**Visit note: start-up, stock-taking in archives**

They sell inventory counts to archives and want a wheeled robot that drives itself along the shelves and reads the UHF RFID tags on file boxes. Staff now do this with hand readers. They need ten robots a year, the first two with paying users this season, and they expect to move the antennas up or down after the first weeks.

**What it must do**
- Read boxes on shelves 1.8 m high from 0.5 to 2 m away. Tags sit on any face, so each box must be seen from more than one angle.
- Drive at 1 m/s and turn on the spot in 1.2 m aisles.
- Pass 800 mm gaps and lamps hung at 1.7 m, whatever the antennas are doing.
- Cross bevelled door strips 10 mm high. Floors are otherwise level, dry and indoors.
- Run 6 hours at an average of 80 W, on 24 V.
- Carry 330 N of extra equipment on the base.
- Weigh under 60 kg, so that two people can lift it.
- Stop from full speed within 0.4 m at the emergency button, then lose drive power (stop category 1, IEC 60204-1).

**What it must fit**
- Their reader: 216 x 175 x 40 mm over its feet, four antenna ports, 24 V.
- Their charging docks: two sprung contacts, 120 and 145 mm above the floor, 8 A.

**Money and maker**
- Aim for €12,000 a robot, parts and labour, with nothing set aside for moulds.
- The maker is a small sheet-metal and prototype shop. Its nylon printer takes pieces up to 550 x 350 x 350 mm, and its deburring tumbler nothing longer than 300 mm.

**Design reasoning**

**Load cases.** I budget 48 kg, or 471 N. With 330 N on the deck the wheels carry 801 N.

## Seeing a 1.8 m shelf from under 1.7 m

1. **Four antennas, two rows of two, each with its own pan and tilt.** The reader has four ports. Four fixed panels in one column would fit under 1.7 m, but would see each box from one angle per stop. One turning head for all four would point both rows the same way. At 0.5 m the shelf's top lies 41° above the upper row (440 mm up) and its foot 57° below the lower one (765 mm down). So the rows, at 1360 and 765 mm, tilt separately by ±30°, and the beam's width must cover the rest.

2. **Standard servos, with the load on separate bearings.** Industrial pan-tilt heads would strain the €12,000.
   - *Pan:* a 25 x 41 x 8 four-point bearing carries the yoke. The servo drives it through four screw heads with 1 mm of axial freedom, so it feels torque only. Reaching 60°/s in 0.1 s takes about 0.1 N m (0.0096 kg m² x 10.5 rad/s²), against 0.65 N m lasting. The antenna's moment, 0.83 kg x 9.81 x 77 mm = 0.63 N m, puts about 19 N across the 33 mm ball circle; the bearing is rated 2.9 kN.
   - *Tilt:* the panel asks 0.83 kg x 9.81 x 47 mm = 0.38 N m. A spring pulling 18 N on a 20 mm arm carries 0.36 N m of it. Without the spring the servo's 0.65 N m still holds. A flanged bearing in the far cheek carries the other side.
   - Stops lie just past the ranges, at 32.9° and 31.8°.

3. **A mast of four slotted steel angles.** The posts are 36 x 36 x 1.5 mm, 1200 mm long, on a 170 mm square. One aluminium profile would need extra brackets for the reader's plate and the antennas' cross arms. Here both bolt straight on with M6, and the slots, at 50 mm pitch, let the user move a row; the spare lead this takes has to be worked out.

## Staying upright on a base the printer can make

4. **A round base, 505 mm across.** Round, it turns without sweeping corners. A 700 mm base would also pass the gaps and stand firmer, but its half rings would not fit the 550 mm printer. At 505 mm they do.

5. **Steel plates, low down.** The floor plate is 6 mm, the middle one 4 mm and the top one 6 mm, joined by hexagon pillars. Aluminium would save mass where it steadies the mast, and the 60 kg limit leaves room. The 3.6 kg battery sits 117 mm behind the axle and offsets about half the antennas' forward moment.

6. **Wheel and rear caster share a rocker on each side.** Six wheels fixed to one frame would not all touch at a door strip. Wheels on sprung posts would touch, but their grip would not grow with the deck load. On the rocker, the wheel takes 103/193, or 53%, of the load at the pivot. A 31 N spring presses its nose down. With the wheel on a 10 mm strip the rocker turns 4.3° against the frame (3.0° + 1.3°), and 6.3° is available. The front casters on it ask 2.4° the other way, of 3.8°.

7. **Hub motors, direct drive.** Gearmotors would lie inboard, where the battery and computer go. Loaded, ramping at 1.2 m/s² with 2% rolling drag takes (98 + 16) N x 70 mm / 2 = 4.0 N m a wheel, against 4 N m rated and 12 N m peak. There is no reducer. Two 6003 bearings carry each drum, and a 10 mm steel clamp with four M5 screws holds the axle's flats.

## Power, stopping and leads

8. **A 25.9 V, 20 Ah pack.** It holds 518 Wh. The dock's 8 A refills it in 2.5 hours or somewhat more, through two nickel-plated brass strips at the dock's heights.

9. **Halt first, then cut.** The button triggers the driver's quick stop at 1.8 m/s², which takes 0.56 s from 1 m/s. Two relays in series drop after 0.7 s. A 1 ohm resistor then brakes the wheels.

10. **Leads that can move.** Five 4 mm leads rise to the deck through a trunk. The upper servo leads run inside the front posts, each tilt lead leaves its yoke on the pan axis, and the coaxial leads hang in free bows. The motor leads have a bow for the rockers.

## Making ten a year

- **Skin:** PA12 printed from powder, 3 mm walls, painted except for the light ring. Moulds are ruled out. The skirt and light ring come in halves; four shells leave 1.5 mm seams for printing error.
- **Mast:** DC01 sheet, laser cut, bent, white powder coat. Pieces over 300 mm cannot be tumbled, so the mill breaks their edges by 0.3 mm.
- **Chassis:** S235 plate, laser cut and tapped. The rockers' hangers get milled top edges, because a tilted seat would bind the pivot. Rocker beams are milled 6061, pillars 6061 hexagon bar.
- **Pan-tilt units:** cut and bent from 5052 sheet, 3 mm (bearing caps 2 mm), and anodised; bearing ring and hub turned from 6061.
- **Antennas:** 5052 plates and patches under printed covers.
- **Flat covers:** 3 mm ABS, laser cut.
- **Boards:** three FR4 boards for power, sensors and servos.
- **Bought:** motors, casters, servos, bearings, battery, driver, computers, laser scanner, depth camera, rangers, converters, stop button and fasteners.

## Assembly and service

1. Pillars, front casters and buffers go on the floor plate; then each rocker, built aside, from below.
2. Battery hoops, computer, boards and springs; middle plate with driver, scanner and camera.
3. Side panels, trunk, deck and skirt.
4. The mast, built aside and bolted on; then the control case and reader.
5. Antenna units with servos centred; then leads.
6. Battery from the rear; the two end shells last.

Each end shell comes off after eight screws. The power board's fuses are behind the front one. The battery is behind the rear one and slides out after two more. Deck and mast lift off after four screws, once their leads are unplugged.

## Check against the brief

- **Reading range and angles:** to be tested; the antennas need tuning first.
- **1 m/s:** the motor's rated 820°/s on a 70 mm radius gives just 1.0 m/s, with no margin; to be tested, with a faster winding if it falls short.
- **1.2 m aisle:** met; the worst turning circle is about 815 mm. Facing a shelf at 0.5 m takes 1.01 m, or 1.11 m with a 700 mm base (0.5 + 0.26 to the panels' faces + 0.35 behind).
- **800 mm gap:** met; 560 mm over panels facing ahead, about 665 mm with both panels turned out and tilted. A 700 mm base leaves 50 mm a side; whether the people scanner then lets it through is to be tested.
- **1.7 m:** met; 1495 mm over the mast, about 1505 mm over a tilted panel.
- **Door strips:** rocker travel suffices; climbing to be tested.
- **6 hours:** 518/80 = 6.5 h with a new pack, but under 6 h once it has lost 8% of its capacity; a larger pack has to be chosen; to be tested.
- **330 N:** even all 801 N would put at most 400 N on each front caster (60 kg) and 233 N on each rear one (40 kg); deck bending to be tested.
- **60 kg:** estimated at 48 kg; to be weighed.
- **Stop in 0.4 m:** 0.28 m calculated, plus reaction time; the driven tyres' grip, which braking reduces, has to be worked out; to be tested.
- **Reader and docks:** met; the reader's 216 x 175 x 40 mm, four ports and 24 V are provided for, and the strips at 120 and 145 mm have a 10 A fuse for 8 A.
- **€12,000:** not costed; parts and labour, safety scanner included, have to be added up before release. Printed skin, slotted angle and standard servos serve it.
- **First two this season:** not shown; the base's redesign has to be scheduled first.

Weak spots, which stay open until changed or answered:
- A steady push of about 35 N at the upper antennas can overturn it, since the rockers give way (471 N x 100 mm / 1.36 m). The base must grow toward item 4's 700 mm, with wheels and casters set farther out, the skin printed in more pieces and plates lighter than item 5's, to stay under 60 kg; the push it then stands, and its weight, have to be worked out and tested.
- Panels in a row are 40 mm apart and can touch if both turn inward. Only the controller prevents it, by giving both the same tilt and limiting convergence to 12°. Soft edges must be added.
- A panel turned 30° inward and tilted 30° down clears its cross arm by under 4 mm, and just past that it touches the arm before the pan stop acts. The arm's leg must be cut back there.
- There is no holding brake, so it rolls on a ramp when off. The buyer must say whether any site has one.
- There is no bumper or cliff sensor, so stairs need a gate. Sensors for stair edges and a safety-rated scanner for people must trigger the stop from farther off than the robot needs to halt; both add to the cost.
- The trunk hides about 9° behind the scanner, and four pillars hide 3 to 6° each, so it must look round before backing into a dock.
- The deck plate has windows under its ABS cover, so equipment must bear on the steel.

Open points: the model that follows lacks them all, and each holds up its release.
- Wider base
- Stair and people sensing
- Larger battery pack
- Soft panel edges
- Cross arms cut back

design.py (build123d, millimetres) builds the pieces and their assembly, and ends with product, the parts list, where each made piece names the folder of its shop programs. Its other words: bodies: what moves as one, the first standing still; joins: how the copies of a body hold; joints: a tree, each at 0 in the pose drawn; stops: copies that meet at the end of a range; rolls: how it runs on the floor; springs: their two ends; cables: drawn only; order: each copy with the way it comes from, and how far; show: about six seconds of the product at work; along: threaded on before the wire is fixed; bends: pressed aside as the other moves; in_place: wound, tied or threaded where it sits; carries: the load of its use; yearly: how many are made in a year; spec: the ratings, loads, sizes and flows of such a product; drives: what moves each axis; tools: tool points with their payload; tolerances: datums, sizes and fits that matter, by piece. Part 1 of 4:

FILE: design.py
"""RFID inventory robot: a round two-wheel base, a slotted-angle mast and four steered UHF antennas."""
import functools
import math

from build123d import *


# ---- Base, outside. The robot faces -y; an azimuth runs from there toward +x.
BASE_R, WALL = 252.5, 3
SKIRT_Z, SHELL_Z, SLOT_Z, RING_Z, DECK_Z = 32, 62, 244, 266, 290
SKIRT_TOP_R, SKIRT_FOOT_R = 250, 243
INNER_R, LIP_R, LAP_GAP = BASE_R - WALL, 244, 0.3
SEAM_AZ, SEAM_GAP = 66, 0.17  # degrees; seams of 1.5 take up what the printed pieces stray
WINDOW_AZ, WINDOW_Z, WINDOW_W, WINDOW_H, WINDOW_R = (-37, 0, 37), 182, 52, 22, 10
V_HALF, V_KNEE, V_APEX, V_NOSE_R, V_FLARE_R, V_TIP, V_SEAM = 104, 88, 46, 65, 45, 2, 0.2
LENS_X, LENS_Z, LENS_HOLE = (-28, 0, 28), 224, 8
LENS_MOUTH, CAMERA_GAP = 17, 0.8  # the holes flare at 90 degrees for the camera's 87, and it lies in a pocket of the skin
STRIP_AZ, STRIP_Z, STRIP_W, STRIP_H, STRIP_SCREWS = (59, 121, -121, -59), 158, 24, 143, (6, 60)
FLOAT_HOLE = 6.5  # in the end shells, under the strips that clamp them
LUG_AZ, LUG_R, LUG_W, LUG_END, LUG_T = (-50, -23, 23, 50), 230, 16, 222, 4
SIDE_LUG_AZ, TONGUE_AZ, TONGUE_BOSS_R, RIB_GAP = (-10, 10), 35, 241, 0.6
PAD_Y, PAD_W, PAD_Z, PAD_WALL = 240, 110, (104, 190), 2.5  # recess for the contacts and the switch
CONTACT_Z, CONTACT_L, CONTACT_W, CONTACT_T, CONTACT_X = (120, 145), 80, 10, 10, 28
CONTACT_TAP, CONTACT_DRILL, TERMINAL_SPACER = 6.5, 8, 3
SWITCH_X, SWITCH_Z, SWITCH_HOLE = -20, 172, 23
RANGER_R, RANGER_EARS, RANGER_EYES, RANGER_CAN, BEZEL_T = 240, 35, 12, 16, 2
CHANNEL_R, CHANNEL_WALL, RING_LUG_R, RING_LUG_AZ = 236, 2.5, 228, (-67.5, -22.5, 22.5, 67.5)
LED_W, LED_T, LED_Z = 10, 2, 275
COVER_T, COVER_SCREW_R, COVER_SCREW_AZ = 3, 225, (45, 135, 225, 315)

# ---- Base, inside
FLOOR_Z, PLATE_T, FLOOR_R = 85, 6, 246
MID_Z, MID_T, MID_R = 197, 4, 240
TOP_R = 249
FLOOR_TOP, MID_TOP, TOP_Z = FLOOR_Z + PLATE_T, MID_Z + MID_T, DECK_Z - COVER_T - PLATE_T
PILLAR, END_PILLAR, PILLAR_AF, PILLAR_STUD, PILLAR_TAP, PILLAR_DRILL = (135, 76), (108, 189), 14, 30, 16, 20
LOWER_PILLAR_L, UPPER_PILLAR_L, PILLAR_CHAMFER = MID_Z - FLOOR_TOP, TOP_Z - MID_TOP, 1.2
WHEEL_D, TYRE_W, TRACK, DRUM_D = 140, 45, 390, 116  # 5.5 inch hub motor
AXLE_Z, AXLE_D, AXLE_AF, AXLE_SHOULDER, AXLE_END = WHEEL_D / 2, 15, 12, 32, 65
BATTERY, BATTERY_PLAY, BATTERY_PLUG, HANDLE = (190, 150, 75), 1, (-65, 51), (80, 20, 12)
STRAP_Y, STRAP_W, STRAP_T, STRAP_FOOT, STRAP_HOLE_X = 40, 25, 2, 121, 111
FOAM, FOAM_SQUEEZED, GATE_Z = (80, 24, 6), 4, 28
GATE, GATE_Y, BACKSTOP, BACKSTOP_HOLES = (2 * END_PILLAR[0] + 20, 30, 4), END_PILLAR[1] + PILLAR_AF / 2, (90, 22, 44), (30, 14)
BATTERY_Y, BACKSTOP_Y = GATE_Y - FOAM_SQUEEZED - BATTERY[1] / 2, GATE_Y - 2 * FOAM_SQUEEZED - BATTERY[1]  # at the rear, against the antennas' weight
COMPUTER, COMPUTER_Y, COMPUTER_SCREWS = (120, 100, 40), -45, (67, 42)
RESISTOR, RESISTOR_FOOT, RESISTOR_L, RESISTOR_SCREWS, RESISTOR_AT = (27, 65, 24), 47, 88, (18.5, 17.5), (125, -134)  # 100 W, on the floor plate as its heat sink
DRIVER, DRIVER_Y, DRIVER_SCREWS = (150, 97, 31), 10, (68, 55)
SCANNER_Y, SCANNER_Z, SCANNER_D, SCANNER_H, SCANNER_SCREWS = -150, 226, 76, 39, (20, 20)
STAND_X, STAND_W, STAND_FOOT, STAND_SCREWS = 42, 72, 64, (55, 24)
CAMERA, CAMERA_CORNER, CAMERA_BACK, CAMERA_SCREW_X, CAMERA_FOOT_Y = (90, 25, 25), 10, -221, 22.5, -207
SLOT_POST_R, SLOT_POST_AZ = 205, (35, 90, 145, 215, 270, 325)
TRUNK_Y, TRUNK_D, TRUNK_HOLE, GROMMET_HOLE, LEAD_HOLE = 162, 50, 40, 25, 35
MOTOR_LEAD, DRIVE_LEAD, DATA_LEAD = (104, 35), (0, -82), (90, -150)
SHEET_T, SHEET_R = 2, 2  # aluminium brackets and the control case

# ---- Running gear. On each side the drive wheel and the rear caster share a rocker, so that the wheels take about a third of any load on the deck.
# The pivot lies low, where the wheel's thrust unloads it least.
PIVOT_Y, PIVOT_Z, PIVOT_D, PIVOT_SLIP, PIVOT_PLAY = 90, 32, 10, 0.03, 0.2  # the end play is set with a feeler before the hangers are tightened
PIVOT_SHOULDER, PIVOT_THREAD, PIVOT_THREAD_L, PIVOT_NECK = 50, 8, 13, 2.8  # shoulder screw, ISO 7379
BUSH_OD, BUSH_L, BUSH_FLANGE, BUSH_WALL = 12, 12, 18, 1  # flanged composite bush, in an H7 seat
CARRIER_T, CARRIER_NOSE, CARRIER_END, CARRIER_FOOT, CARRIER_CHIN = 32, 20, 132, 22, (60, 50)
CARRIER_X = TRACK / 2 - AXLE_SHOULDER - CARRIER_T / 2
CLAMP_T, CLAMP_SCREWS, CLAMP_GAP, CLAMP_TAP, CLAMP_DRILL, AXLE_PLAY = 10, (8, 13), 0.5, 12, 15, 0.2
CLAMP_Z = AXLE_Z + AXLE_AF / 2
TAIL_T, TAIL_START, TAIL_NECK, TAIL_PAD, TAIL_SCREWS = 8, 21, (72, 107), 23, (8, 16, 78)  # the caster's arm; its screws: half their pitches, and their middle
M6_TAP, M6_DRILL = 14, 17
HANGER_T, HANGER_EYE, HANGER_EDGE, HANGER_KNEE, INNER_HANGER_Y, OUTER_HANGER_Y = 15, 10, 8, 62, (38, 57), (88, 108)  # y of their screws
HANGER_X = CARRIER_T / 2 + BUSH_WALL + PIVOT_PLAY / 2 + HANGER_T / 2  # from the carrier's middle
DROOP, BUMP = 3.8, 6.3  # degrees at which the arm meets the floor plate; a threshold of 12.7 asks for 3.1 and 5.4
SPRING_OD, SPRING_WIRE, SPRING_COILS, SPRING_FREE, SPRING_Y, SPRING_Z = 27, 2.2, 14, 139, -38, CLAMP_Z + CLAMP_T  # 1.1 N/mm: 31 N as it stands, 22 N at full droop
SPRING_PILOT = (21, 6)
BUFFER_D, BUFFER_H, BUFFER_STUD, BUFFER_Y = 20, 15, 6, 121  # 120 N/mm; it touches the carrier at rest, and stiffens the frame against pitching
WELL, WELL_NECK, WELL_MOUTH = (28, 77), (20, -61, 29), (100, 16)  # in the floor plate: round the tyre, the carrier's nose and the motor's lead
FRONT_CASTER, REAR_CASTER = (62, -168), (55, 174)  # as far fore and aft as they can swivel inside the skirt
FRONT_CASTER_SIZE, REAR_CASTER_SIZE = (65, 50, 17, 20, FLOOR_Z), (50, 48, 16.5, 19, 70)  # wheel, width, tread, trail, height
CASTER_PLATE, CASTER_HOLES, TAIL_Z = 42, 16, REAR_CASTER_SIZE[-1]

# ---- Boards: size, holes from the middle, and the middle of each socket
BOARD_T, BOARD_POST, CLINCH_POST = 1.6, 10, 8
POWER_BOARD, POWER_HOLES, POWER_AT, POWER_FUSES = (160, 100), (75, 45), (0, -157), ((-30, -33), (30, -33))
POWER_PLUGS = {"battery": (-14, -36), "drive": (14, -36), "charge": (-70, -32), "switch": (-66, -3), "servos": (66, 0), "stop": (-8, 43), "halt": (28, 43), "watch": (52, 43), "brake": (0, -3),
               "computer": (-63, 42), "sensors": (-51, 42), "reader": (-39, 42), "case": (-27, 42)}
SENSOR_BOARD, SENSOR_HOLES, SENSOR_AT = (76, 72), (33, 31), (-126, -125)
SENSOR_PLUGS = {"supply": (-21, 29), "usb": (19, 24), "watch": (30, -11), "left": (-19, -29), "middle": (-3, -29), "right": (13, -29), "front light": (-8, 29), "rear light": (3, 29)}
SERVO_BOARD, SERVO_HOLES, SERVO_AT = (80, 76), (35, 33), (-135, 840)
SERVO_PLUGS = {"supply": (9, 32), "bus": (-21, -32), **{k: (-24.5 + 7 * k, 14) for k in range(8)}}

# ---- Mast: slotted angle 36 x 36 x 1.5, for M6
LEG, LEG_CORNER, ANGLE_T, ANGLE_R, SLOT_L, SLOT_W, SLOT_PITCH, SLOT_LINE = 36, 3, 1.5, 1.5, 30, 8, 50, 20
TOWER, POST_L, RAIL_L, ARM_L, TIE_PITCH = 85, 1200, 500, 400, 42
POST_BOLT = TOWER - SLOT_LINE
GUSSET_SPAN, GUSSET_BACK, GUSSET_EDGE, GUSSET_ARCH = 50, 17, 12, 55
END_TIE_Z, SIDE_TIE_Z = DECK_Z + POST_L + 3, DECK_Z + POST_L + 5
DECK_BOLT_X = (-175, -75, 75, 175)
TIE_SPAN, COIL_TIE_SPAN, COIL_Y, COIL_PITCH = LEG - SLOT_LINE - SLOT_W / 2, 26, 40, 3.2
STAY_X, STAY_W, STAY_TOP, STAY_FOOT, STAY_EYE, STAY_EYE_Z = 30, 40, 157, 12, (22, 24), 135  # below its head
CASE, CASE_H, CASE_POSTS, CASE_SCREWS = (280, 76), 40, (131, 29), (24, 28)
CASE_TOP, CASE_EXIT_Z, CASE_NOTCH, AERIAL_X = CLINCH_POST + 32, 19, 24, 18  # the leads' exit and the Wi-Fi aerial
SBC_X, SBC_HOLES, CONTROLLER_X, CONTROLLER_HOLES, LOGIC_X, LOGIC_EARS = -82, (29, 24.5), 62, (23, 21), 111, 27
READER_PLATE, READER, READER_Z, READER_SCREWS, READER_FEET = (370, 180), (190, 175, 32), 790, (101, 60), 8
PLATE_BOLT_Z, PORT_X, PORT_L = 75, (-45, -15, 15, 45), 12
STOP_AT, STOP_SCREWS, CONVERTER_AT = (146, 830), (20, 27), (144, 750)
CONVERTER, CONVERTER_EARS = {-1: (74, 74, 32), 1: (50, 58, 22)}, {-1: 42, 1: 35}  # the servos' on the left, the reader's on the right

# ---- Antennas
PANEL, PANEL_D, PANEL_CLIP, PANEL_CORNER, PANEL_BEVEL, RADOME_WALL = 260, 35, 22, 12, 10, 2
COLUMN_X, ROW_Z = 150, (765, 1360)
RADOME_EDGE_SCREW, RADOME_CORNER_SCREW, RADOME_BOSS = 122, 112, 8
GROUND_T, PATCH_T, LOWER_GAP, UPPER_GAP = 2, 1, 12, 10
LOWER_PATCH, UPPER_PATCH, PATCH_CLIP, PATCH_POSTS = 150, 136, 20, 50
FEED_X, TAB, TAB_T, TAB_GAP, TAB_RISER, TAB_SCREW, TAB_END = 60, (33, 17), 0.5, 4, 36, 29, 23
SOLDER_HOLE, CLIP_DROP, CLIP_RISE = 8, 65, 3.2
PANEL_STUDS, SMA_D, SMA_HOLE, SMA_PITCH, SMA_PIN = (24, 30), 6.35, 6.5, 0.706, 1.3  # SMA, 1/4-36 UNS

# ---- Pan-tilt unit, about its pan axis, with z = 0 at the tilt axis
PAN_Y, TILT_AHEAD, PANEL_AHEAD, SWING = -155, 30, 40, 30
GIMBAL_T, GIMBAL_R = 3, 4
ARM_RISE, ARM_DROP, ARM_BOLT_X, BRACKET_W, BRACKET_TOP, BRACKET_NOSE = 10, 42, 25, 96, 23, 30
ARM_BOLTS = [(x, z) for z in (ARM_RISE, -ARM_DROP) for x in (-ARM_BOLT_X, ARM_BOLT_X)]
BRACKET_BACK = -TOWER - ANGLE_T - PAN_Y
SERVO_L, SERVO_W, SERVO_EARS, SERVO_EAR_T, SERVO_UP, SERVO_DOWN, SERVO_AXIS = 40.4, 20, 54.5, 2.5, 10, 26.7, 10.1  # standard servo
SERVO_BOOT, SERVO_BOOT_Z = (3, 4, 3), 4 - SERVO_DOWN  # where its lead comes out
LEAD_NOTCH, LEAD_MOUTH = (7, 4.4), (1.5, 7)  # depth and width
SERVO_MID = SERVO_AXIS - SERVO_L / 2
SERVO_SCREWS = [(SERVO_MID + x, y) for x in (-24.75, 24.75) for y in (-5, 5)]
HORN_D, HORN_T, HORN_TOP, HORN_PCD = 21, 3, 16.5, 14  # 25-tooth disc horn, four M3
PAN_Z, RING_SPACER, RING_D, RING_LIP, RING_PCD, RING_BORE = -56, 15, 60, 2, 52, 37
BEARING_ID, BEARING_OD, BEARING_W, BEARING_PROUD = 25, 41, 8, 0.2  # it stands proud, so that the cap clamps it
RING_H, RING_TOP = RING_LIP + BEARING_W - BEARING_PROUD, PAN_Z + RING_SPACER + RING_LIP + BEARING_W
HUB_D, HUB_T, HUB_BORE, HUB_PRESS, HUB_POCKET, HUB_POCKET_DEPTH, HORN_GAP = 29, 6, 5, 0.02, 5.7, 4, 1
HUB_SPIGOT = RING_TOP - PAN_Z - HORN_TOP - HORN_GAP
YOKE_Z, YOKE_SERVO_X, YOKE_BACK, YOKE_FOOT, YOKE_FRONT, YOKE_TOP = RING_TOP + HUB_T, 22, 42, -18, -52, 17
IDLER_OD, IDLER_W, IDLER_FLANGE, IDLER_SPACER, IDLER_PRESS = 13, 4, 1, 5, 0.01  # flanged bearing F695
IDLER_SHIM = 0.5  # chosen at assembly, to take up what the two bent pieces stray
CRADLE_X, CRADLE_H, CRADLE_EYE = YOKE_SERVO_X + HORN_TOP, 84, 14
YOKE_IDLER_X = IDLER_SHIM + IDLER_SPACER + IDLER_FLANGE - CRADLE_X
PAN_STOP, PAN_END = (0, RING_PCD / 2), 32.9  # a screw's head under the yoke meets those of the turntable
TILT_STOP_R, TILT_STOP_D, TILT_STOP_L, TILT_SLOT_W, TILT_END = 16, 9, 12, 10, 31.8  # a sleeved pin meets the ends of the cradle's slot
CRADLE_ANCHOR, YOKE_ANCHOR, ANCHOR_L, ANCHOR_D, ANCHOR_ROOT, ANCHOR_GROOVE = (-16, 26), (64, 0), (15, 25), 5, 3, 3  # from the tilt axis
# Wound without initial tension, 0.73 N/mm: 18 N on an arm of 20 mm carry the panel's 0.38 N m, and 9 to 23 N over the tilt put 230 to 620 MPa in the hooks
BALANCE_OD, BALANCE_WIRE, BALANCE_COILS, BALANCE_FREE = 14, 1.4, 27, 64
BALANCE_X = ANCHOR_GROOVE - ANCHOR_L[0] - CRADLE_X - GIMBAL_T
BALANCE_L = math.dist(CRADLE_ANCHOR, YOKE_ANCHOR) + ANCHOR_ROOT + BALANCE_WIRE  # to the middle of the hooks' wire, round the far sides of the grooves

CLEAR = {2.5: 2.9, 3: 3.4, 4: 4.5, 5: 5.5, 6: 6.6, 8: 8.5}
PITCH = {2.5: 0.45, 3: 0.5, 4: 0.7, 5: 0.8, 6: 1, 8: 1.25}
CLINCH = {2.5: 4.2, 3: 4.2, 4: 5.4, 6: 8.7}  # holes for self-clinching nuts and standoffs
TAPPING_PILOT, TAPPING_CLEAR, INSERT_HOLE = 2.3, 3.3, 4
PRINTED_HOLE, PRINTED_GAP = 5.5, 0.4  # for M4 in the long printed pieces, and round the printed inserts
MOUTH, LEAD_IN = 0.3, 0.5  # chamfers of tapped holes and of seats
EDGE_BREAK = 0.3  # cut edges of sheet that a hand meets are chamfered by this, or tumbled, before coating

UP = (Align.CENTER, Align.CENTER, Align.MIN)
DOWN = (Align.CENTER, Align.CENTER, Align.MAX)
SUB = Mode.SUBTRACT
X, Y, Z = Vector(1, 0, 0), Vector(0, 1, 0), Vector(0, 0, 1)


# ---------------------------------------------------------------- patterns and sketches
def four(x, y, about=(0, 0)):
    return [(about[0] + i * x, about[1] + j * y) for i in (-1, 1) for j in (-1, 1)]


def around(azimuth, r):
    return r * math.sin(math.radians(azimuth)), -r * math.cos(math.radians(azimuth))


def bolt_circle(d):
    return [around(a, d / 2) for a in (45, 135, 225, 315)]


def both_halves(azimuths):
    return [a + half for half in (0, 180) for a in azimuths]


def radial(azimuth):
    """The upright plane through the base's axis: x is the radius, y the height."""
    out = Vector(*around(azimuth, 1))
    return Plane((0, 0, 0), x_dir=out, z_dir=out.cross(Z))


def facing(azimuth, r, z):
    """A plane that looks out of the base: x along the wall, y up."""
    out = Vector(*around(azimuth, 1))
    return Plane(out * r + Z * z, x_dir=Z.cross(out), z_dir=out)


def outline(plane, corners):
    """A polygon; a corner (x, y, r) is rounded."""
    points = [c[:2] for c in corners]
    if sum(a[0] * b[1] - a[1] * b[0] for a, b in zip(points, points[1:] + points[:1])) < 0:
        points.reverse()
    with BuildSketch(plane) as sketch:
        Polygon(*points, align=None)
        for x, y, r in (c for c in corners if len(c) == 3):
            fillet(sketch.vertices().sort_by_distance((x, y, 0))[0], r)
    return sketch.sketch


def band(plane, x0, x1, y0, y1):
    return outline(plane, [(x0, y0), (x1, y0), (x1, y1), (x0, y1)])


def bent(plane, middle, t, r):
    """The section of a sheet that is bent at right angles along its middle line."""
    points = [Vector(*p) for p in middle]
    lefts = [Z.cross((b - a).normalized()) for a, b in zip(points, points[1:])]
    sides = []
    for side in (1, -1):
        row = [tuple(points[0] + lefts[0] * side * t / 2)[:2]]
        for point, a, b in zip(points[1:], lefts, lefts[1:]):
            row.append((*tuple(point + (a + b) * side * t / 2)[:2], r if a.cross(b).Z * side > 0 else r + t))
        sides.append(row + [tuple(points[-1] + lefts[-1] * side * t / 2)[:2]])
    return outline(plane, sides[0] + sides[1][::-1])


def holes(points, d, plane=Plane.XY):
    with BuildSketch(plane) as sketch:
        with Locations(*points):
            Circle(d / 2)
    return sketch.sketch


def tube(outer, bore, length):
    with BuildPart() as part:
        with BuildSketch():
            Circle(outer / 2)
            Circle(bore / 2, mode=SUB)
        extrude(amount=length)
    return part.part


PILLARS, END_PILLARS = four(*PILLAR), four(*END_PILLAR)
FRONT_CASTERS, REAR_CASTERS, WHEEL_SPRINGS, BUFFERS = [[(-x, y), (x, y)] for x, y in (FRONT_CASTER, REAR_CASTER, (CARRIER_X, SPRING_Y), (CARRIER_X, BUFFER_Y))]
HANGER_SCREWS = [(s * (CARRIER_X + e * HANGER_X), y) for s in (-1, 1) for e, pair in ((-1, INNER_HANGER_Y), (1, OUTER_HANGER_Y)) for y in pair]
TAIL_HOLES = four(*TAIL_SCREWS[:2], (0, TAIL_SCREWS[2]))
GATE_PILLARS = END_PILLARS[1::2]
SKIRT_LUGS = [around(a, LUG_R) for a in both_halves(LUG_AZ)]
SIDE_LUGS = [around(a + 90, LUG_R) for a in both_halves(SIDE_LUG_AZ)]
RING_LUGS = [around(a, RING_LUG_R) for a in both_halves(RING_LUG_AZ)]
SLOT_POSTS = [around(a, SLOT_POST_R) for a in SLOT_POST_AZ]
COVER_SCREWS = [around(a, COVER_SCREW_R) for a in COVER_SCREW_AZ]
DECK_BOLTS = [(x, y) for y in (-TOWER - ANGLE_T - SLOT_LINE, TOWER + SLOT_LINE) for x in DECK_BOLT_X]
CASE_FEET = four(*CASE_SCREWS, (0, TRUNK_Y))
FRONT_BOLTS, REAR_BOLTS = [[p for caster in pair for p in four(CASTER_HOLES, CASTER_HOLES, caster)] for pair in (FRONT_CASTERS, REAR_CASTERS)]
RESISTOR_FEET = four(*RESISTOR_SCREWS, RESISTOR_AT)
BOARD_POSTS = four(*POWER_HOLES, POWER_AT) + four(*SENSOR_HOLES, SENSOR_AT)
STAND_FEET = four(*STAND_SCREWS, (0, SCANNER_Y))
CAMERA_FEET = [(x, CAMERA_FOOT_Y) for x in (-CAMERA_SCREW_X, CAMERA_SCREW_X)]
STRAP_FEET = four(STRAP_HOLE_X, STRAP_Y, (0, BATTERY_Y)) + [(s * BACKSTOP_HOLES[0], BACKSTOP_Y - BACKSTOP_HOLES[1]) for s in (-1, 1)]
FLOOR_TAPS = {3: BOARD_POSTS, 4: FRONT_BOLTS + SKIRT_LUGS + four(*COMPUTER_SCREWS, (0, COMPUTER_Y)) + RESISTOR_FEET, 5: STRAP_FEET, 6: BUFFERS}
LEAD_HOLES = [(-MOTOR_LEAD[0], MOTOR_LEAD[1]), MOTOR_LEAD, DRIVE_LEAD, DATA_LEAD, (0, TRUNK_Y)]
MID_TAPS = {3: STAND_FEET + CAMERA_FEET, 4: SIDE_LUGS + SLOT_POSTS + four(*DRIVER_SCREWS, (0, DRIVER_Y)), 6: WHEEL_SPRINGS}
TOP_TAPS = {4: RING_LUGS + COVER_SCREWS + CASE_FEET, 6: DECK_BOLTS}
RADOME_SCREWS = four(RADOME_CORNER_SCREW, RADOME_CORNER_SCREW) + [around(a, RADOME_EDGE_SCREW) for a in (0, 90, 180, 270)]
SINK = {3: 6.8, 6: 13.5}  # countersinks for ISO 10642


# ---------------------------------------------------------------- chassis
def make_floor_plate():
    with BuildPart() as plate:
        with BuildSketch():
            Circle(FLOOR_R)
        extrude(amount=PLATE_T)
        (tyre, end), (neck, front, rear), (mouth, lip) = WELL, WELL_NECK, WELL_MOUTH
        inner, outer, nose = TRACK / 2 - tyre, TRACK / 2 + tyre, CARRIER_X - neck
        well = [(mouth, lip, 6), (nose, lip, 3), (nose, rear, 3), (inner, rear, 3), (inner, end, 6), (outer, end, 10),
                (outer, -end, 10), (inner, -end, 6), (inner, front, 3), (nose, front, 12), (nose, -lip, 3), (mouth, -lip, 6)]
        for s in (-1, 1):
            extrude(outline(Plane.XY, [(s * x, y, r) for x, y, r in well]), PLATE_T, mode=SUB)
        with BuildSketch():  # air comes in under the computer and the power board
            for at, count in (((0, COMPUTER_Y), 5), (POWER_AT, 3)):
                with Locations(at):
                    with GridLocations(20, 0, count, 1):
                        SlotOverall(56, 8, rotation=90)
        extrude(amount=PLATE_T, mode=SUB)
        for d, points in [(CLEAR[6], END_PILLARS + HANGER_SCREWS), *FLOOR_TAPS.items()]:
            extrude(holes(points, d), PLATE_T, mode=SUB)
        with Locations(*[Plane((x, y, 0), z_dir=-Z) for x, y in PILLARS]):  # flush over the rockers
            CounterSinkHole(CLEAR[6] / 2, SINK[6] / 2, counter_sink_angle=90)
    return plate.part


def make_middle_plate():
    with BuildPart() as plate:
        with BuildSketch():
            Circle(MID_R)
            with Locations((-163, 22), (163, 22)):  # hand holes over the axles
                RectangleRounded(64, 76, 14, mode=SUB)
        extrude(amount=MID_T)
        for d, points in [(LEAD_HOLE, LEAD_HOLES), (CLEAR[6], PILLARS + END_PILLARS), *MID_TAPS.items()]:
            extrude(holes(points, d), MID_T, mode=SUB)
    return plate.part


def make_top_plate():
    with BuildPart() as plate:
        with BuildSketch():
            Circle(TOP_R)
            with Locations((-116, 0), (116, 0)):
                RectangleRounded(206, 124, 30, mode=SUB)
            with Locations((-52, -166), (52, -166)):
                RectangleRounded(84, 68, 20, mode=SUB)
            with Locations((-80, 166), (80, 166)):
                RectangleRounded(70, 60, 20, mode=SUB)
            with Locations((0, TRUNK_Y)):
                Circle(TRUNK_HOLE / 2, mode=SUB)
        extrude(amount=PLATE_T)
        for d, points in TOP_TAPS.items():
            extrude(holes(points, d), PLATE_T, mode=SUB)
        with Locations(*[(x, y, PLATE_T) for x, y in PILLARS]):
            CounterSinkHole(CLEAR[6] / 2, SINK[6] / 2, counter_sink_angle=90)
    return plate.part


def tapped_bore(d, tap, drill, plane):
    """Half the section of a blind tapped hole that runs down from the plane's origin."""
    core = (d - PITCH[d]) / 2
    return outline(plane, [(0, 0), (d / 2 + MOUTH, 0), (d / 2, -MOUTH), (d / 2, -tap), (core, -tap), (core, -drill), (0, -drill - core * math.tan(math.radians(31)))])


def upright(at, way=1):
    return Plane(at, x_dir=X, z_dir=-Y * way)


def hex_bar(length):
    """Its corners are turned off at both ends."""
    flat, corner = PILLAR_AF / 2, PILLAR_AF / 2 + PILLAR_CHAMFER
    with BuildPart() as bar:
        with BuildSketch():
            RegularPolygon(flat, 6, major_radius=False)
        extrude(amount=length)
        revolve(outline(Plane.XZ, [(0, 0), (flat - LEAD_IN, 0), (corner, PILLAR_CHAMFER + LEAD_IN), (corner, length - PILLAR_CHAMFER - LEAD_IN), (flat - LEAD_IN, length), (0, length)]), Axis.Z, mode=Mode.INTERSECT)
    return bar.part


def tapped_ends(bar, length):
    with BuildPart() as part:
        add(bar)
        for z, way in ((length, 1), (0, -1)):
            revolve(tapped_bore(6, PILLAR_TAP, PILLAR_DRILL, upright((0, 0, z), way)), Axis.Z, mode=SUB)
    return part.part


def make_lower_pillar():
    return tapped_ends(hex_bar(LOWER_PILLAR_L), LOWER_PILLAR_L)


def make_gate_pillar():
    """A lower pillar with a tapped cross hole for the battery's gate."""
    with BuildPart() as pillar:
        add(make_lower_pillar())
        extrude(holes([(0, GATE_Z)], 5, Plane.XZ), PILLAR_AF, both=True, mode=SUB)
    return pillar.part


def make_upper_pillar():
    return tapped_ends(hex_bar(UPPER_PILLAR_L), UPPER_PILLAR_L)


def make_wheel_spring():
    return tube(SPRING_OD, SPRING_OD - 2 * SPRING_WIRE, MID_Z - SPRING_Z)


def make_spring_pilot():
    return tube(SPRING_PILOT[0], CLEAR[6], SPRING_PILOT[1])


def make_wheel_carrier():
    """The rocker's beam, at its heights: the axle lies in its nose, the caster's arm and the buffer bear on its back."""
    top, (chin_y, chin_z) = CLAMP_Z - CLAMP_GAP, CARRIER_CHIN
    with BuildPart() as carrier:
        extrude(outline(Plane.YZ, [(-CARRIER_NOSE, top), (CARRIER_NOSE, top), (CARRIER_NOSE, TAIL_Z), (CARRIER_END, TAIL_Z),
                                   (CARRIER_END, CARRIER_FOOT), (chin_y, CARRIER_FOOT), (chin_y, chin_z), (-CARRIER_NOSE, chin_z)]), CARRIER_T / 2, both=True)
        with Locations((0, 0, CLAMP_Z)):
            Box(CARRIER_T, AXLE_D + AXLE_PLAY, AXLE_AF, align=DOWN, mode=SUB)
        extrude(holes([(PIVOT_Y, PIVOT_Z)], BUSH_OD, Plane.YZ), CARRIER_T, both=True, mode=SUB)
        chamfer(carrier.edges().filter_by(GeomType.CIRCLE), LEAD_IN)
        for x, y in four(*CLAMP_SCREWS):
            revolve(tapped_bore(5, CLAMP_TAP, CLAMP_DRILL, upright((x, y, top))), Axis((x, y, 0), Z), mode=SUB)
        for x, y in TAIL_HOLES:
            revolve(tapped_bore(6, M6_TAP, M6_DRILL, upright((x, y, TAIL_Z))), Axis((x, y, 0), Z), mode=SUB)
    return carrier.part


def make_axle_clamp():
    """The wheel's spring stands on its tongue."""
    half, tip = CARRIER_T / 2, SPRING_Y - CARRIER_T / 2
    with BuildPart() as clamp:
        extrude(outline(Plane.XY, [(-half, tip, 12), (half, tip, 12), (half, CARRIER_NOSE, 3), (-half, CARRIER_NOSE, 3)]), CLAMP_T)
        for d, points in ((CLEAR[5], four(*CLAMP_SCREWS)), (6, [(0, SPRING_Y)])):
            extrude(holes(points, d), CLAMP_T, mode=SUB)
    return clamp.part


TAIL_CASTER = REAR_CASTER[0] - CARRIER_X, REAR_CASTER[1]
TAIL_TAPS = four(CASTER_HOLES, CASTER_HOLES, TAIL_CASTER)


def make_caster_arm():
    """x from the carrier's middle; the same piece is turned over for the left side."""
    half, (front, rear), (x, y) = CARRIER_T / 2, TAIL_NECK, TAIL_CASTER
    with BuildPart() as arm:
        extrude(outline(Plane.XY, [(-half, TAIL_START, 3), (half, TAIL_START, 3), (half, rear, 6), (-half + 3, rear, 16), (x + TAIL_PAD, y + TAIL_PAD, 6),
                                   (x - TAIL_PAD, y + TAIL_PAD, 6), (x - TAIL_PAD, y - TAIL_PAD, 6), (-3 * half, front, 16), (-half, front, 4)]), TAIL_T)
        for d, points in ((CLEAR[6], TAIL_HOLES), (4, TAIL_TAPS)):
            extrude(holes(points, d), TAIL_T, mode=SUB)
    return arm.part


def hanger(screws, bore):
    """It hangs under the floor plate by two screws, on a top edge milled square to its sides, and holds one end of the pivot; x from its middle."""
    front, rear, eye = screws[0] - HANGER_EDGE, screws[1] + HANGER_EDGE, HANGER_EYE
    corners = [(front, FLOOR_Z), (rear, FLOOR_Z), (rear, HANGER_KNEE, 8), (PIVOT_Y + eye, PIVOT_Z + eye, 8), (PIVOT_Y + eye, PIVOT_Z - eye, 8), (PIVOT_Y - eye, PIVOT_Z - eye, 8)]
    with BuildPart() as part:
        extrude(outline(Plane.YZ, corners + [(front, HANGER_KNEE, 8)] * (front < PIVOT_Y - eye)), HANGER_T / 2, both=True)
        extrude(holes([(PIVOT_Y, PIVOT_Z)], bore, Plane.YZ), HANGER_T, both=True, mode=SUB)
        chamfer(part.edges(Select.LAST).filter_by(GeomType.CIRCLE), MOUTH)
        for y in screws:
            revolve(tapped_bore(6, M6_TAP, M6_DRILL, upright((0, y, FLOOR_Z))), Axis((0, y, 0), Z), mode=SUB)
    return part.part


def make_inner_hanger():
    """Tapped for the shoulder screw, and raked so that the caster's arm passes behind it."""
    return hanger(INNER_HANGER_Y, PIVOT_THREAD)


def make_outer_hanger():
    """Reamed for the screw's shoulder."""
    return hanger(OUTER_HANGER_Y, PIVOT_D + PIVOT_SLIP)


def hat(plane, half, foot, height, t):
    """A top-hat section; half and height are those of its middle line."""
    return bent(plane, [(-foot, t / 2), (-half, t / 2), (-half, height), (half, height), (half, t / 2), (foot, t / 2)], t, t)


def make_battery_strap():
    """The pack slides through two of them."""
    room = BATTERY_PLAY + STRAP_T / 2
    with BuildPart() as strap:
        extrude(hat(Plane.XZ, BATTERY[0] / 2 + room, STRAP_FOOT, BATTERY[2] + room, STRAP_T), STRAP_W / 2, both=True)
        extrude(holes([(-STRAP_HOLE_X, 0), (STRAP_HOLE_X, 0)], CLEAR[5]), STRAP_T, mode=SUB)
    return strap.part


def make_battery_stop():
    """About the foot of the face that takes the pad."""
    (wide, foot, high), (x, y), middle = BACKSTOP, BACKSTOP_HOLES, STRAP_T / 2
    with BuildPart() as stop:
        extrude(bent(Plane.YZ, [(-middle, high), (-middle, middle), (-foot, middle)], STRAP_T, STRAP_T), wide / 2, both=True)
        extrude(holes([(-x, -y), (x, -y)], CLEAR[5]), STRAP_T, mode=SUB)
    return stop.part


def make_battery_gate():
    """Its two screws squeeze the pack between the pads."""
    with BuildPart() as gate:
        with BuildSketch():
            RectangleRounded(*GATE[:2], 5)
        extrude(amount=GATE[2])
        extrude(holes([(x, 0) for x, _ in GATE_PILLARS], CLEAR[6]), GATE[2], mode=SUB)
    return gate.part


def make_battery_pad():
    with BuildPart() as pad:
        with BuildSketch():
            RectangleRounded(*FOAM[:2], 3)
        extrude(amount=FOAM[2])
    return pad.part


def make_scanner_stand():
    height = SCANNER_Z - MID_TOP
    with BuildPart() as stand:
        extrude(hat(Plane.XZ, STAND_X, STAND_FOOT, height - SHEET_T / 2, SHEET_T), STAND_W / 2, both=True)
        extrude(holes(four(*STAND_SCREWS) + four(*SCANNER_SCREWS), CLEAR[3]), height, mode=SUB)
    return stand.part


def make_camera_bracket():
    """About the foot of the camera's back."""
    lens, pair = LENS_Z - MID_TOP, (-CAMERA_SCREW_X, CAMERA_SCREW_X)
    with BuildPart() as bracket:
        extrude(bent(Plane.YZ, [(SHEET_T / 2, lens + 8), (SHEET_T / 2, SHEET_T / 2), (22, SHEET_T / 2)], SHEET_T, SHEET_R), CAMERA_SCREW_X + 7, both=True)
        extrude(holes([(x, lens) for x in pair], CLEAR[3], Plane.XZ), -SHEET_T, mode=SUB)
        extrude(holes([(x, CAMERA_FOOT_Y - CAMERA_BACK) for x in pair], CLEAR[3]), SHEET_T, mode=SUB)
    return bracket.part


# ---------------------------------------------------------------- the base's skin, about its axis and at its heights
def shell_section(azimuth):
    lip = SLOT_Z - COVER_T
    return outline(radial(azimuth), [(INNER_R, SHELL_Z), (BASE_R, SHELL_Z, 1.5), (BASE_R, SLOT_Z, 2), (LIP_R, SLOT_Z), (LIP_R, lip), (INNER_R, lip, 1)])


def lug(azimuth, z):
    """A ribbed shelf inside the shell."""
    top = z + LUG_T
    with BuildPart() as part:
        extrude(band(radial(azimuth), LUG_END, INNER_R + 1, z, top), LUG_W / 2, both=True)
        for side in (-LUG_W / 2 + 1, LUG_W / 2 - 1):
            extrude(outline(radial(azimuth).offset(side), [(LUG_END + 4, top), (INNER_R + 1, top), (INNER_R + 1, top + 20)]), 1, both=True)
    return part.part


def strip_holes(azimuth, d):
    return holes(four(*STRIP_SCREWS), d, facing(azimuth, TONGUE_BOSS_R, STRIP_Z))


@functools.cache
def end_shell():
    """What the front and the rear shell share. They stand on the floor plate and come off with their two strips; ribs pass a knock on to the middle plate."""
    half = SEAM_AZ - SEAM_GAP
    with BuildPart() as shell:
        revolve(shell_section(-half), Axis.Z, 2 * half)
        for a in LUG_AZ:
            add(lug(a, FLOOR_TOP))
            nose = MID_R + RIB_GAP
            extrude(outline(radial(a), [(INNER_R + 1, MID_Z - 25), (INNER_R + 1, MID_TOP + 25), (nose, MID_TOP + 4), (nose, MID_Z - 4)]), WALL / 2, both=True)
        for a in (STRIP_AZ[0], STRIP_AZ[-1]):
            extrude(strip_holes(a, FLOAT_HOLE), 20, mode=SUB)
    return shell.part


def vee(gap):
    """The fascia's outline, seen from the front."""
    tip, apex = SLOT_Z - V_TIP + gap, SLOT_Z - V_APEX + gap
    half = [(V_KNEE, tip, V_FLARE_R), (V_HALF - 4 * gap, tip), (V_HALF - 4 * gap, SLOT_Z + 1)]
    return outline(Plane.XZ, [(0, apex, V_NOSE_R), *half, *[(-c[0], *c[1:]) for c in half[::-1]]])


def camera_pocket(ahead=CAMERA_GAP):
    with BuildPart() as pocket:
        with BuildSketch(facing(0, -CAMERA_BACK, LENS_Z)):
            RectangleRounded(CAMERA[0] + 2 * CAMERA_GAP, CAMERA[1] + 2 * CAMERA_GAP, CAMERA_CORNER + CAMERA_GAP)
        extrude(amount=CAMERA[2] + ahead)
    return pocket.part


def make_front_shell():
    with BuildPart() as shell:
        add(end_shell())
        extrude(vee(0), BASE_R + 1, mode=SUB)
        with BuildSketch(Plane.XY.offset(SLOT_Z)):  # the lip ends square under the fascia's tips
            Circle(INNER_R)
            Rectangle(2 * V_HALF, 2 * BASE_R, mode=Mode.INTERSECT)
        extrude(amount=-2 * COVER_T, mode=SUB)
        add(camera_pocket(), mode=SUB)
        for a in WINDOW_AZ:
            seat, ears = facing(a, RANGER_R, WINDOW_Z), [(-RANGER_EARS, 0), (RANGER_EARS, 0)]
            extrude(holes(ears, 8, seat), 8.5)
            extrude(holes(ears, TAPPING_PILOT, seat), 8, mode=SUB)
            with BuildSketch(seat):
                RectangleRounded(WINDOW_W, WINDOW_H, WINDOW_R)
            extrude(amount=20, mode=SUB)
    return shell.part


def make_rear_shell():
    """Built facing -y like the front one, so x runs the other way."""
    middle, high = sum(PAD_Z) / 2, PAD_Z[1] - PAD_Z[0]
    with BuildPart() as pad:
        with BuildSketch(facing(0, PAD_Y - PAD_WALL, middle)):
            RectangleRounded(PAD_W + 2 * WALL, high + 2 * WALL, 10)
        extrude(amount=15)
        Cylinder(INNER_R + 1, SLOT_Z, align=UP, mode=Mode.INTERSECT)
    with BuildPart() as shell:
        add([end_shell(), pad.part])
        with BuildSketch(facing(0, PAD_Y, middle)):
            RectangleRounded(PAD_W, high, 7)
        extrude(amount=15, mode=SUB)
        for d, points in ((CLEAR[3], [(x, z) for x in (-CONTACT_X, CONTACT_X) for z in CONTACT_Z]), (CLEAR[6], [(0, z) for z in CONTACT_Z]), (SWITCH_HOLE, [(-SWITCH_X, SWITCH_Z)])):
            extrude(holes(points, d, facing(0, PAD_Y, 0)), -PAD_WALL, mode=SUB)
    return shell.part


def make_side_panel():
    """Its tongues lie behind the front and rear shells and take the strips' screws."""
    half, lap = 90 - SEAM_AZ - SEAM_GAP, INNER_R - LAP_GAP
    low, high = FLOOR_TOP + 1, SLOT_Z - 8
    with BuildPart() as panel:
        revolve(shell_section(-half), Axis.Z, 2 * half)
        for s in (-1, 1):
            revolve(band(radial(min(s * half, s * (half - 2))), lap - WALL, INNER_R + 1, low, high), Axis.Z, 2)
            revolve(band(radial(min(s * (half - 1), s * TONGUE_AZ)), lap - WALL, lap, low, high), Axis.Z, TONGUE_AZ - half + 1)
            strip = s * (90 - STRIP_AZ[0])
            extrude(strip_holes(strip, 8), lap - TONGUE_BOSS_R - 1)
            extrude(strip_holes(strip, INSERT_HOLE), 12, mode=SUB)
        add([lug(a, MID_TOP) for a in SIDE_LUG_AZ])
        extrude(holes([around(a, LUG_R) for a in SIDE_LUG_AZ], PRINTED_HOLE, Plane.XY.offset(MID_TOP)), LUG_T, mode=SUB)
    return panel.part


def make_cover_strip():
    """z = 0 touches the shell."""
    with BuildPart() as strip:
        with BuildSketch(Plane.XY.offset(WALL)):
            RectangleRounded(STRIP_W, STRIP_H, 6)
        extrude(amount=-WALL - 1)
        chamfer(strip.edges().group_by(Axis.Z)[-1], 0.8)
        extrude(holes([(0, -BASE_R)], 2 * BASE_R, Plane.XZ), STRIP_H, both=True, mode=SUB)
        extrude(holes(four(*STRIP_SCREWS), CLEAR[3]), WALL, both=True, mode=SUB)
    return strip.part


def make_fascia():
    with BuildPart() as corners:  # below the V, the camera's pocket runs right through the flange
        add(camera_pocket(2 * WALL))
        extrude(vee(V_SEAM), BASE_R + 1, mode=SUB)
    with BuildPart() as fascia:
        revolve(shell_section(-30), Axis.Z, 60)
        extrude(vee(V_SEAM), BASE_R + 1, mode=Mode.INTERSECT)
        revolve(band(radial(-17), INNER_R - 2, INNER_R, MID_TOP + 2, SLOT_Z - COVER_T - 1.5), Axis.Z, 34)  # glued behind the shell
        add(camera_pocket(), mode=SUB)
        add(corners.part, mode=SUB)
        with Locations(facing(0, BASE_R, LENS_Z)):
            with Locations(*[(x, 0) for x in LENS_X]):
                CounterSinkHole(LENS_HOLE / 2, LENS_MOUTH / 2, 10, counter_sink_angle=90)
    return fascia.part


def make_sensor_bezel():
    """z = 0 lies on the shell's bosses."""
    with BuildPart() as bezel:
        with BuildSketch():
            RectangleRounded(WINDOW_W - 2 * PRINTED_GAP, WINDOW_H - 2 * PRINTED_GAP, WINDOW_R - PRINTED_GAP)
        extrude(amount=BASE_R - RANGER_R + 1)
        extrude(holes([(0, -RANGER_R)], 2 * BASE_R + 1, Plane.XZ), WINDOW_H, both=True, mode=Mode.INTERSECT)
        with BuildSketch():
            RectangleRounded(2 * RANGER_EARS + 10, WINDOW_H + 2, 4)
        extrude(amount=-BEZEL_T)
        extrude(holes([(-RANGER_EYES, 0), (RANGER_EYES, 0)], RANGER_CAN + 0.6), 20, both=True, mode=SUB)
        extrude(holes([(-RANGER_EARS, 0), (RANGER_EARS, 0)], TAPPING_CLEAR), -BEZEL_T, mode=SUB)
    return bezel.part

def make_skirt_half():
    # one ring in two halves, to fit the printer
    half, spigot, step, under = 90 - SEAM_GAP, INNER_R - LAP_GAP, SHELL_Z - 0.5, FLOOR_Z - LUG_T
    with BuildPart() as skirt:
        revolve(outline(radial(-half), [(SKIRT_FOOT_R - 5, SKIRT_Z), (SKIRT_FOOT_R, SKIRT_Z, 4), (SKIRT_TOP_R, step), (spigot, step), (spigot, FLOOR_Z), (SKIRT_FOOT_R - 5, FLOOR_Z),
                                        (SKIRT_FOOT_R - 5, under), (spigot - WALL, under, 2), (spigot - WALL, step - WALL), (SKIRT_FOOT_R - 2.5, SKIRT_Z + WALL), (SKIRT_FOOT_R - 5, SKIRT_Z + WALL)]), Axis.Z, 2 * half)
        for a in LUG_AZ:
            extrude(band(radial(a), LUG_END, SKIRT_FOOT_R, under, FLOOR_Z), LUG_W / 2, both=True)
        extrude(holes([around(a, LUG_R) for a in LUG_AZ], PRINTED_HOLE), FLOOR_Z, mode=SUB)
    return skirt.part


def make_light_ring_half():
    """A translucent channel; the LED strip sticks on its inner wall and shines outward."""
    # one ring in two halves, to fit the printer
    half, web, wall = 90 - SEAM_GAP, RING_Z + 2, CHANNEL_R + CHANNEL_WALL
    with BuildPart() as ring:
        revolve(outline(radial(-half), [(CHANNEL_R, RING_Z), (BASE_R, RING_Z, 2), (BASE_R, DECK_Z, 2), (INNER_R, DECK_Z), (INNER_R, web), (wall, web), (wall, TOP_Z), (CHANNEL_R, TOP_Z)]), Axis.Z, 2 * half)
        for a in RING_LUG_AZ:
            extrude(band(radial(a), RING_LUG_R - 6, CHANNEL_R + 1, RING_Z + COVER_T, TOP_Z), 6, both=True)
        extrude(holes([around(a, RING_LUG_R) for a in RING_LUG_AZ], PRINTED_HOLE), TOP_Z, mode=SUB)
        extrude(holes([(0, 0)], 6, facing(0, CHANNEL_R - 1, LED_Z)), CHANNEL_WALL + 2, mode=SUB)
    return ring.part


def slot_disc(r, screws):
    with BuildPart() as disc:
        Cylinder(r, COVER_T, align=UP)
        for d, points in ((SCANNER_D + 4, [(0, SCANNER_Y)]), (TRUNK_D + 0.6, [(0, TRUNK_Y)]), (PILLAR_AF + 4, PILLARS), (CLEAR[4] + 0.5, screws)):
            extrude(holes(points, d), COVER_T, mode=SUB)
    return disc.part


def make_slot_cover():
    return slot_disc(LIP_R - 0.6, SLOT_POSTS)


def make_slot_ceiling():
    return slot_disc(CHANNEL_R - 0.6, RING_LUGS)


def make_cable_trunk():
    with BuildPart() as trunk:
        add(tube(TRUNK_D, TRUNK_D - 2 * WALL, TOP_Z - MID_TOP - 0.3))
        with Locations((0, 0, RING_Z + COVER_T - MID_TOP - 1)):  # notches for the light ring's leads
            Box(22, TRUNK_D, 20, align=UP, mode=SUB)
    return trunk.part


def make_top_cover():
    """The top plate's four screws are reached through it, so that deck and mast lift off as one."""
    with BuildPart() as cover:
        Cylinder(TOP_R, COVER_T, align=UP)
        for d, points in ((17, DECK_BOLTS), (SINK[6] + 1.5, PILLARS), (CLEAR[4] + 0.5, COVER_SCREWS + CASE_FEET), (GROMMET_HOLE + 9, [(0, TRUNK_Y)])):
            extrude(holes(points, d), COVER_T, mode=SUB)
    return cover.part


def make_deck_spacer():
    return tube(16, CLEAR[6], COVER_T)


def make_charging_strip():
    with BuildPart() as strip:
        with BuildSketch():
            SlotOverall(CONTACT_L, CONTACT_W)
        extrude(amount=CONTACT_T)
        for x in (-CONTACT_X, 0, CONTACT_X):
            revolve(tapped_bore(3, CONTACT_TAP, CONTACT_DRILL, upright((x, 0, 0), -1)), Axis((x, 0, 0), Z), mode=SUB)
    return strip.part


def bare_board(size, pitch, hole=3.2):
    with BuildPart() as board:
        with BuildSketch():
            RectangleRounded(*size, 3)
        extrude(amount=BOARD_T)
        extrude(holes(four(*pitch), hole), BOARD_T, mode=SUB)
    return board.part


def make_power_board():
    """With a hole for the peg of each large fuse holder."""
    with BuildPart() as board:
        add(bare_board(POWER_BOARD, POWER_HOLES))
        extrude(holes(POWER_FUSES, 2.4), BOARD_T, mode=SUB)
    return board.part


def make_sensor_board():
    return bare_board(SENSOR_BOARD, SENSOR_HOLES)


def make_servo_board():
    return bare_board(SERVO_BOARD, SERVO_HOLES)


# ---------------------------------------------------------------- mast
def slotted_angle(length, pitch=SLOT_PITCH):
    """Its heel lies on the x axis, its legs along +y and +z."""
    with BuildPart() as angle:
        extrude(bent(Plane.YZ, [(LEG, ANGLE_T / 2), (ANGLE_T / 2, ANGLE_T / 2), (ANGLE_T / 2, LEG)], ANGLE_T, ANGLE_R), length / 2, both=True)
        fillet(angle.edges().filter_by(lambda edge: abs(edge.length - ANGLE_T) < 1e-6), LEG_CORNER)
        with BuildSketch(Plane.XY, Plane.XZ):
            with Locations((0, SLOT_LINE)):
                with GridLocations(pitch, 0, length // pitch, 1):
                    SlotOverall(SLOT_L, SLOT_W)
        extrude(amount=2 * ANGLE_T, both=True, mode=SUB)
    return angle.part


def make_post():
    return slotted_angle(POST_L)


def make_deck_rail():
    return slotted_angle(RAIL_L)


def make_cross_arm():
    return slotted_angle(ARM_L)


def make_cross_tie():
    return slotted_angle(2 * TOWER, TIE_PITCH)


def make_gusset():
    """About its corner bolt; its long edge is arched."""
    far, leg = GUSSET_SPAN + GUSSET_EDGE, LEG - SLOT_LINE
    with BuildPart() as gusset:
        with BuildSketch() as face:
            with BuildLine():
                Polyline((leg, far), (-GUSSET_BACK, far), (-GUSSET_BACK, -GUSSET_BACK), (far, -GUSSET_BACK), (far, leg))
                RadiusArc((far, leg), (leg, far), GUSSET_ARCH)
            make_face()
            fillet(face.vertices(), LEG_CORNER)
        extrude(amount=ANGLE_T)
        extrude(holes([(0, 0), (GUSSET_SPAN, 0), (0, GUSSET_SPAN)], CLEAR[6]), ANGLE_T, mode=SUB)
    return gusset.part


def make_rail_shim():
    with BuildPart() as shim:
        with BuildSketch():
            RectangleRounded(30, 30, 3)
            Circle(CLEAR[6] / 2, mode=SUB)
        extrude(amount=ANGLE_T)
    return shim.part


def make_cable_stay():
    """x from the pan axis, y from the tilt axis; the same piece is turned over for the left side."""
    left, right, toe, low, high = STAY_X - STAY_W / 2, STAY_X + STAY_W / 2, -ARM_BOLT_X - STAY_FOOT, ARM_RISE - STAY_FOOT, ARM_RISE + STAY_FOOT
    with BuildPart() as stay:
        extrude(outline(Plane.XY, [(toe, low, 3), (right, low, 3), (right, STAY_TOP, 10), (left, STAY_TOP, 10), (left, high, 8), (toe, high, 3)]), GIMBAL_T)
        with BuildSketch():
            with Locations((STAY_X, STAY_EYE_Z)):
                RectangleRounded(*STAY_EYE, 7)
            with Locations(*ARM_BOLTS[:2]):
                Circle(CLEAR[6] / 2)
        extrude(amount=GIMBAL_T, mode=SUB)
    return stay.part


STOP_FEET = four(*STOP_SCREWS, (STOP_AT[0], STOP_AT[1] - READER_Z))
CONVERTER_FEET = [(s * CONVERTER_AT[0], CONVERTER_AT[1] - READER_Z + e * CONVERTER_EARS[s]) for s, e in four(1, 1)]
SERVO_BOARD_FEET = four(*SERVO_HOLES, (SERVO_AT[0], SERVO_AT[1] - READER_Z))


def make_reader_plate():
    with BuildPart() as plate:
        with BuildSketch():
            RectangleRounded(*READER_PLATE, 10)
        extrude(amount=SHEET_T)
        for d, points in ((CLEAR[6], four(POST_BOLT, PLATE_BOLT_Z)), (CLINCH[4], four(*READER_SCREWS) + STOP_FEET + CONVERTER_FEET), (CLINCH[3], SERVO_BOARD_FEET)):
            extrude(holes(points, d), SHEET_T, mode=SUB)
    return plate.part


CASE_BOARD_FEET = four(*SBC_HOLES, (SBC_X - 10, 0)) + four(*CONTROLLER_HOLES, (CONTROLLER_X, 0))
LOGIC_FEET = [(LOGIC_X, -LOGIC_EARS), (LOGIC_X, LOGIC_EARS)]


def make_case_base():
    with BuildPart() as base:
        with BuildSketch():
            RectangleRounded(CASE[0] - 2 * SHEET_T - 1, CASE[1] - 2 * SHEET_T - 1, 3)
        extrude(amount=SHEET_T)
        for d, points in ((GROMMET_HOLE, [(0, 0)]), (CLEAR[4], four(*CASE_SCREWS)), (CLINCH[3], CASE_BOARD_FEET + LOGIC_FEET + four(*CASE_POSTS))):
            extrude(holes(points, d), SHEET_T, mode=SUB)
    return base.part


def make_case_cover():
    """z = 0 is the underside of its top; four walls hang from it. The front one is notched, so that it lifts off the grommet and the mast's leads."""
    half_l, half_w, skirt, corner = (CASE[0] - SHEET_T) / 2, (CASE[1] - SHEET_T) / 2, 1 - CASE_H, SHEET_T / 2 + SHEET_R
    with BuildPart() as cover:
        for plane, half, length in ((Plane.YZ, half_w, half_l), (Plane.XZ, half_l, half_w)):
            extrude(bent(plane, [(-half, skirt), (-half, SHEET_T / 2), (half, SHEET_T / 2), (half, skirt)], SHEET_T, SHEET_R), length - corner, both=True)
        with BuildSketch():
            with Locations((AERIAL_X, 0)):
                Circle(SMA_HOLE / 2)
            with Locations((-72, 0), (72, 0)):
                with GridLocations(10, 0, 9, 1):
                    SlotOverall(40, 4, rotation=90)
        extrude(amount=SHEET_T, mode=SUB)
        with BuildSketch(Plane.XZ.offset(CASE[1] / 2)):
            with Locations((0, CASE_EXIT_Z - CASE_TOP)):
                Circle(GROMMET_HOLE / 2)
                Rectangle(CASE_NOTCH, CASE_EXIT_Z, align=(Align.CENTER, Align.MAX))
        extrude(amount=-SHEET_T, mode=SUB)
        extrude(holes(four(*CASE_POSTS), CLEAR[3]), SHEET_T, mode=SUB)
    return cover.part


# ---------------------------------------------------------------- pan-tilt unit
PAN_SERVO = Plane((0, 0, PAN_Z), x_dir=-Y, z_dir=Z)
TILT_SERVO = Plane((YOKE_SERVO_X, -TILT_AHEAD, 0), x_dir=-Y, z_dir=X)


def servo_seat(plane):
    """The window for a servo's case, a notch that passes its lead and boot, and its four M3 holes."""
    (deep, wide), (lip, mouth) = LEAD_NOTCH, LEAD_MOUTH
    half = [(0, mouth / 2), (SERVO_AXIS + lip, mouth / 2, 1), (SERVO_AXIS + 2 * lip, wide / 2, 1), (SERVO_AXIS + deep, wide / 2, 1.5)]
    notch = outline(Plane.XY, half + [(c[0], -c[1], *c[2:]) for c in half[::-1]])
    with BuildSketch(plane) as sketch:
        with Locations((SERVO_MID, 0)):
            RectangleRounded(SERVO_L + 0.5, SERVO_W + 0.5, 0.8)
        add(notch)
        with Locations(*SERVO_SCREWS):
            Circle(1.5)
    return sketch.sketch


def make_pan_bracket():
    half, under, back = BRACKET_W / 2, PAN_Z - GIMBAL_T, BRACKET_BACK - GIMBAL_T / 2
    with BuildPart() as bracket:
        extrude(bent(Plane.YZ, [(-BRACKET_NOSE, PAN_Z - GIMBAL_T / 2), (back, PAN_Z - GIMBAL_T / 2), (back, BRACKET_TOP)], GIMBAL_T, GIMBAL_R), half, both=True)
        nose = [(half, BRACKET_BACK), (half, BRACKET_NOSE, 12), (RING_D / 2 + 6, -10, 12), (RING_D / 2 - 14, -BRACKET_NOSE, 12)]
        extrude(outline(Plane.XY.offset(under), nose + [(-c[0], *c[1:]) for c in nose[::-1]]), BRACKET_TOP - under, mode=Mode.INTERSECT)
        extrude(servo_seat(PAN_SERVO), -GIMBAL_T, mode=SUB)
        extrude(holes(bolt_circle(RING_PCD), 3, Plane.XY.offset(under)), GIMBAL_T, mode=SUB)
        extrude(holes(ARM_BOLTS, CLINCH[6], Plane.XZ.offset(-BRACKET_BACK)), GIMBAL_T, mode=SUB)
    return bracket.part


def make_bearing_ring():
    seat, outer, bore, lip = BEARING_OD / 2, RING_D / 2, RING_BORE / 2, RING_LIP
    with BuildPart() as ring:
        revolve(outline(Plane.XZ, [(bore, 0), (outer - LEAD_IN, 0), (outer, LEAD_IN), (outer, RING_H - LEAD_IN), (outer - LEAD_IN, RING_H),
                                   (seat + LEAD_IN, RING_H), (seat, RING_H - LEAD_IN), (seat, lip), (bore, lip)]), Axis.Z)
        extrude(holes(bolt_circle(RING_PCD), CLEAR[3]), RING_H, mode=SUB)
    return ring.part


def make_bearing_cap():
    with BuildPart() as cap:
        add(tube(RING_D, RING_BORE, SHEET_T))
        extrude(holes(bolt_circle(RING_PCD), CLEAR[3]), SHEET_T, mode=SUB)
    return cap.part


def make_pan_hub():
    """z = 0 is the shoulder that sits on the bearing. The heads of the horn's screws drive it in four pockets, and are free along the axis."""
    spigot, flange, bore, pocket = (BEARING_ID + HUB_PRESS) / 2, HUB_D / 2, HUB_BORE / 2, HUB_POCKET / 2
    point = pocket * math.tan(math.radians(31))
    with BuildPart() as hub:
        revolve(outline(Plane.XZ, [(bore, -HUB_SPIGOT), (spigot - LEAD_IN, -HUB_SPIGOT), (spigot, LEAD_IN - HUB_SPIGOT),
                                   (spigot, 0), (flange, 0), (flange, HUB_T - LEAD_IN), (flange - LEAD_IN, HUB_T), (bore, HUB_T)]), Axis.Z)
        extrude(holes(bolt_circle(HORN_PCD), 3), HUB_SPIGOT, both=True, mode=SUB)
        for x, y in bolt_circle(HORN_PCD):
            section = [(0, 0), (pocket + MOUTH, 0), (pocket, -MOUTH), (pocket, -HUB_POCKET_DEPTH), (0, -HUB_POCKET_DEPTH - point)]
            revolve(outline(upright((x, y, -HUB_SPIGOT), -1), section), Axis((x, y, 0), Z), mode=SUB)
    return hub.part


YOKE_PINS = [(-TILT_AHEAD - TILT_STOP_R, 0), (YOKE_ANCHOR[0] - TILT_AHEAD, YOKE_ANCHOR[1])]  # the stop pin and the spring's anchor, in the idler's cheek
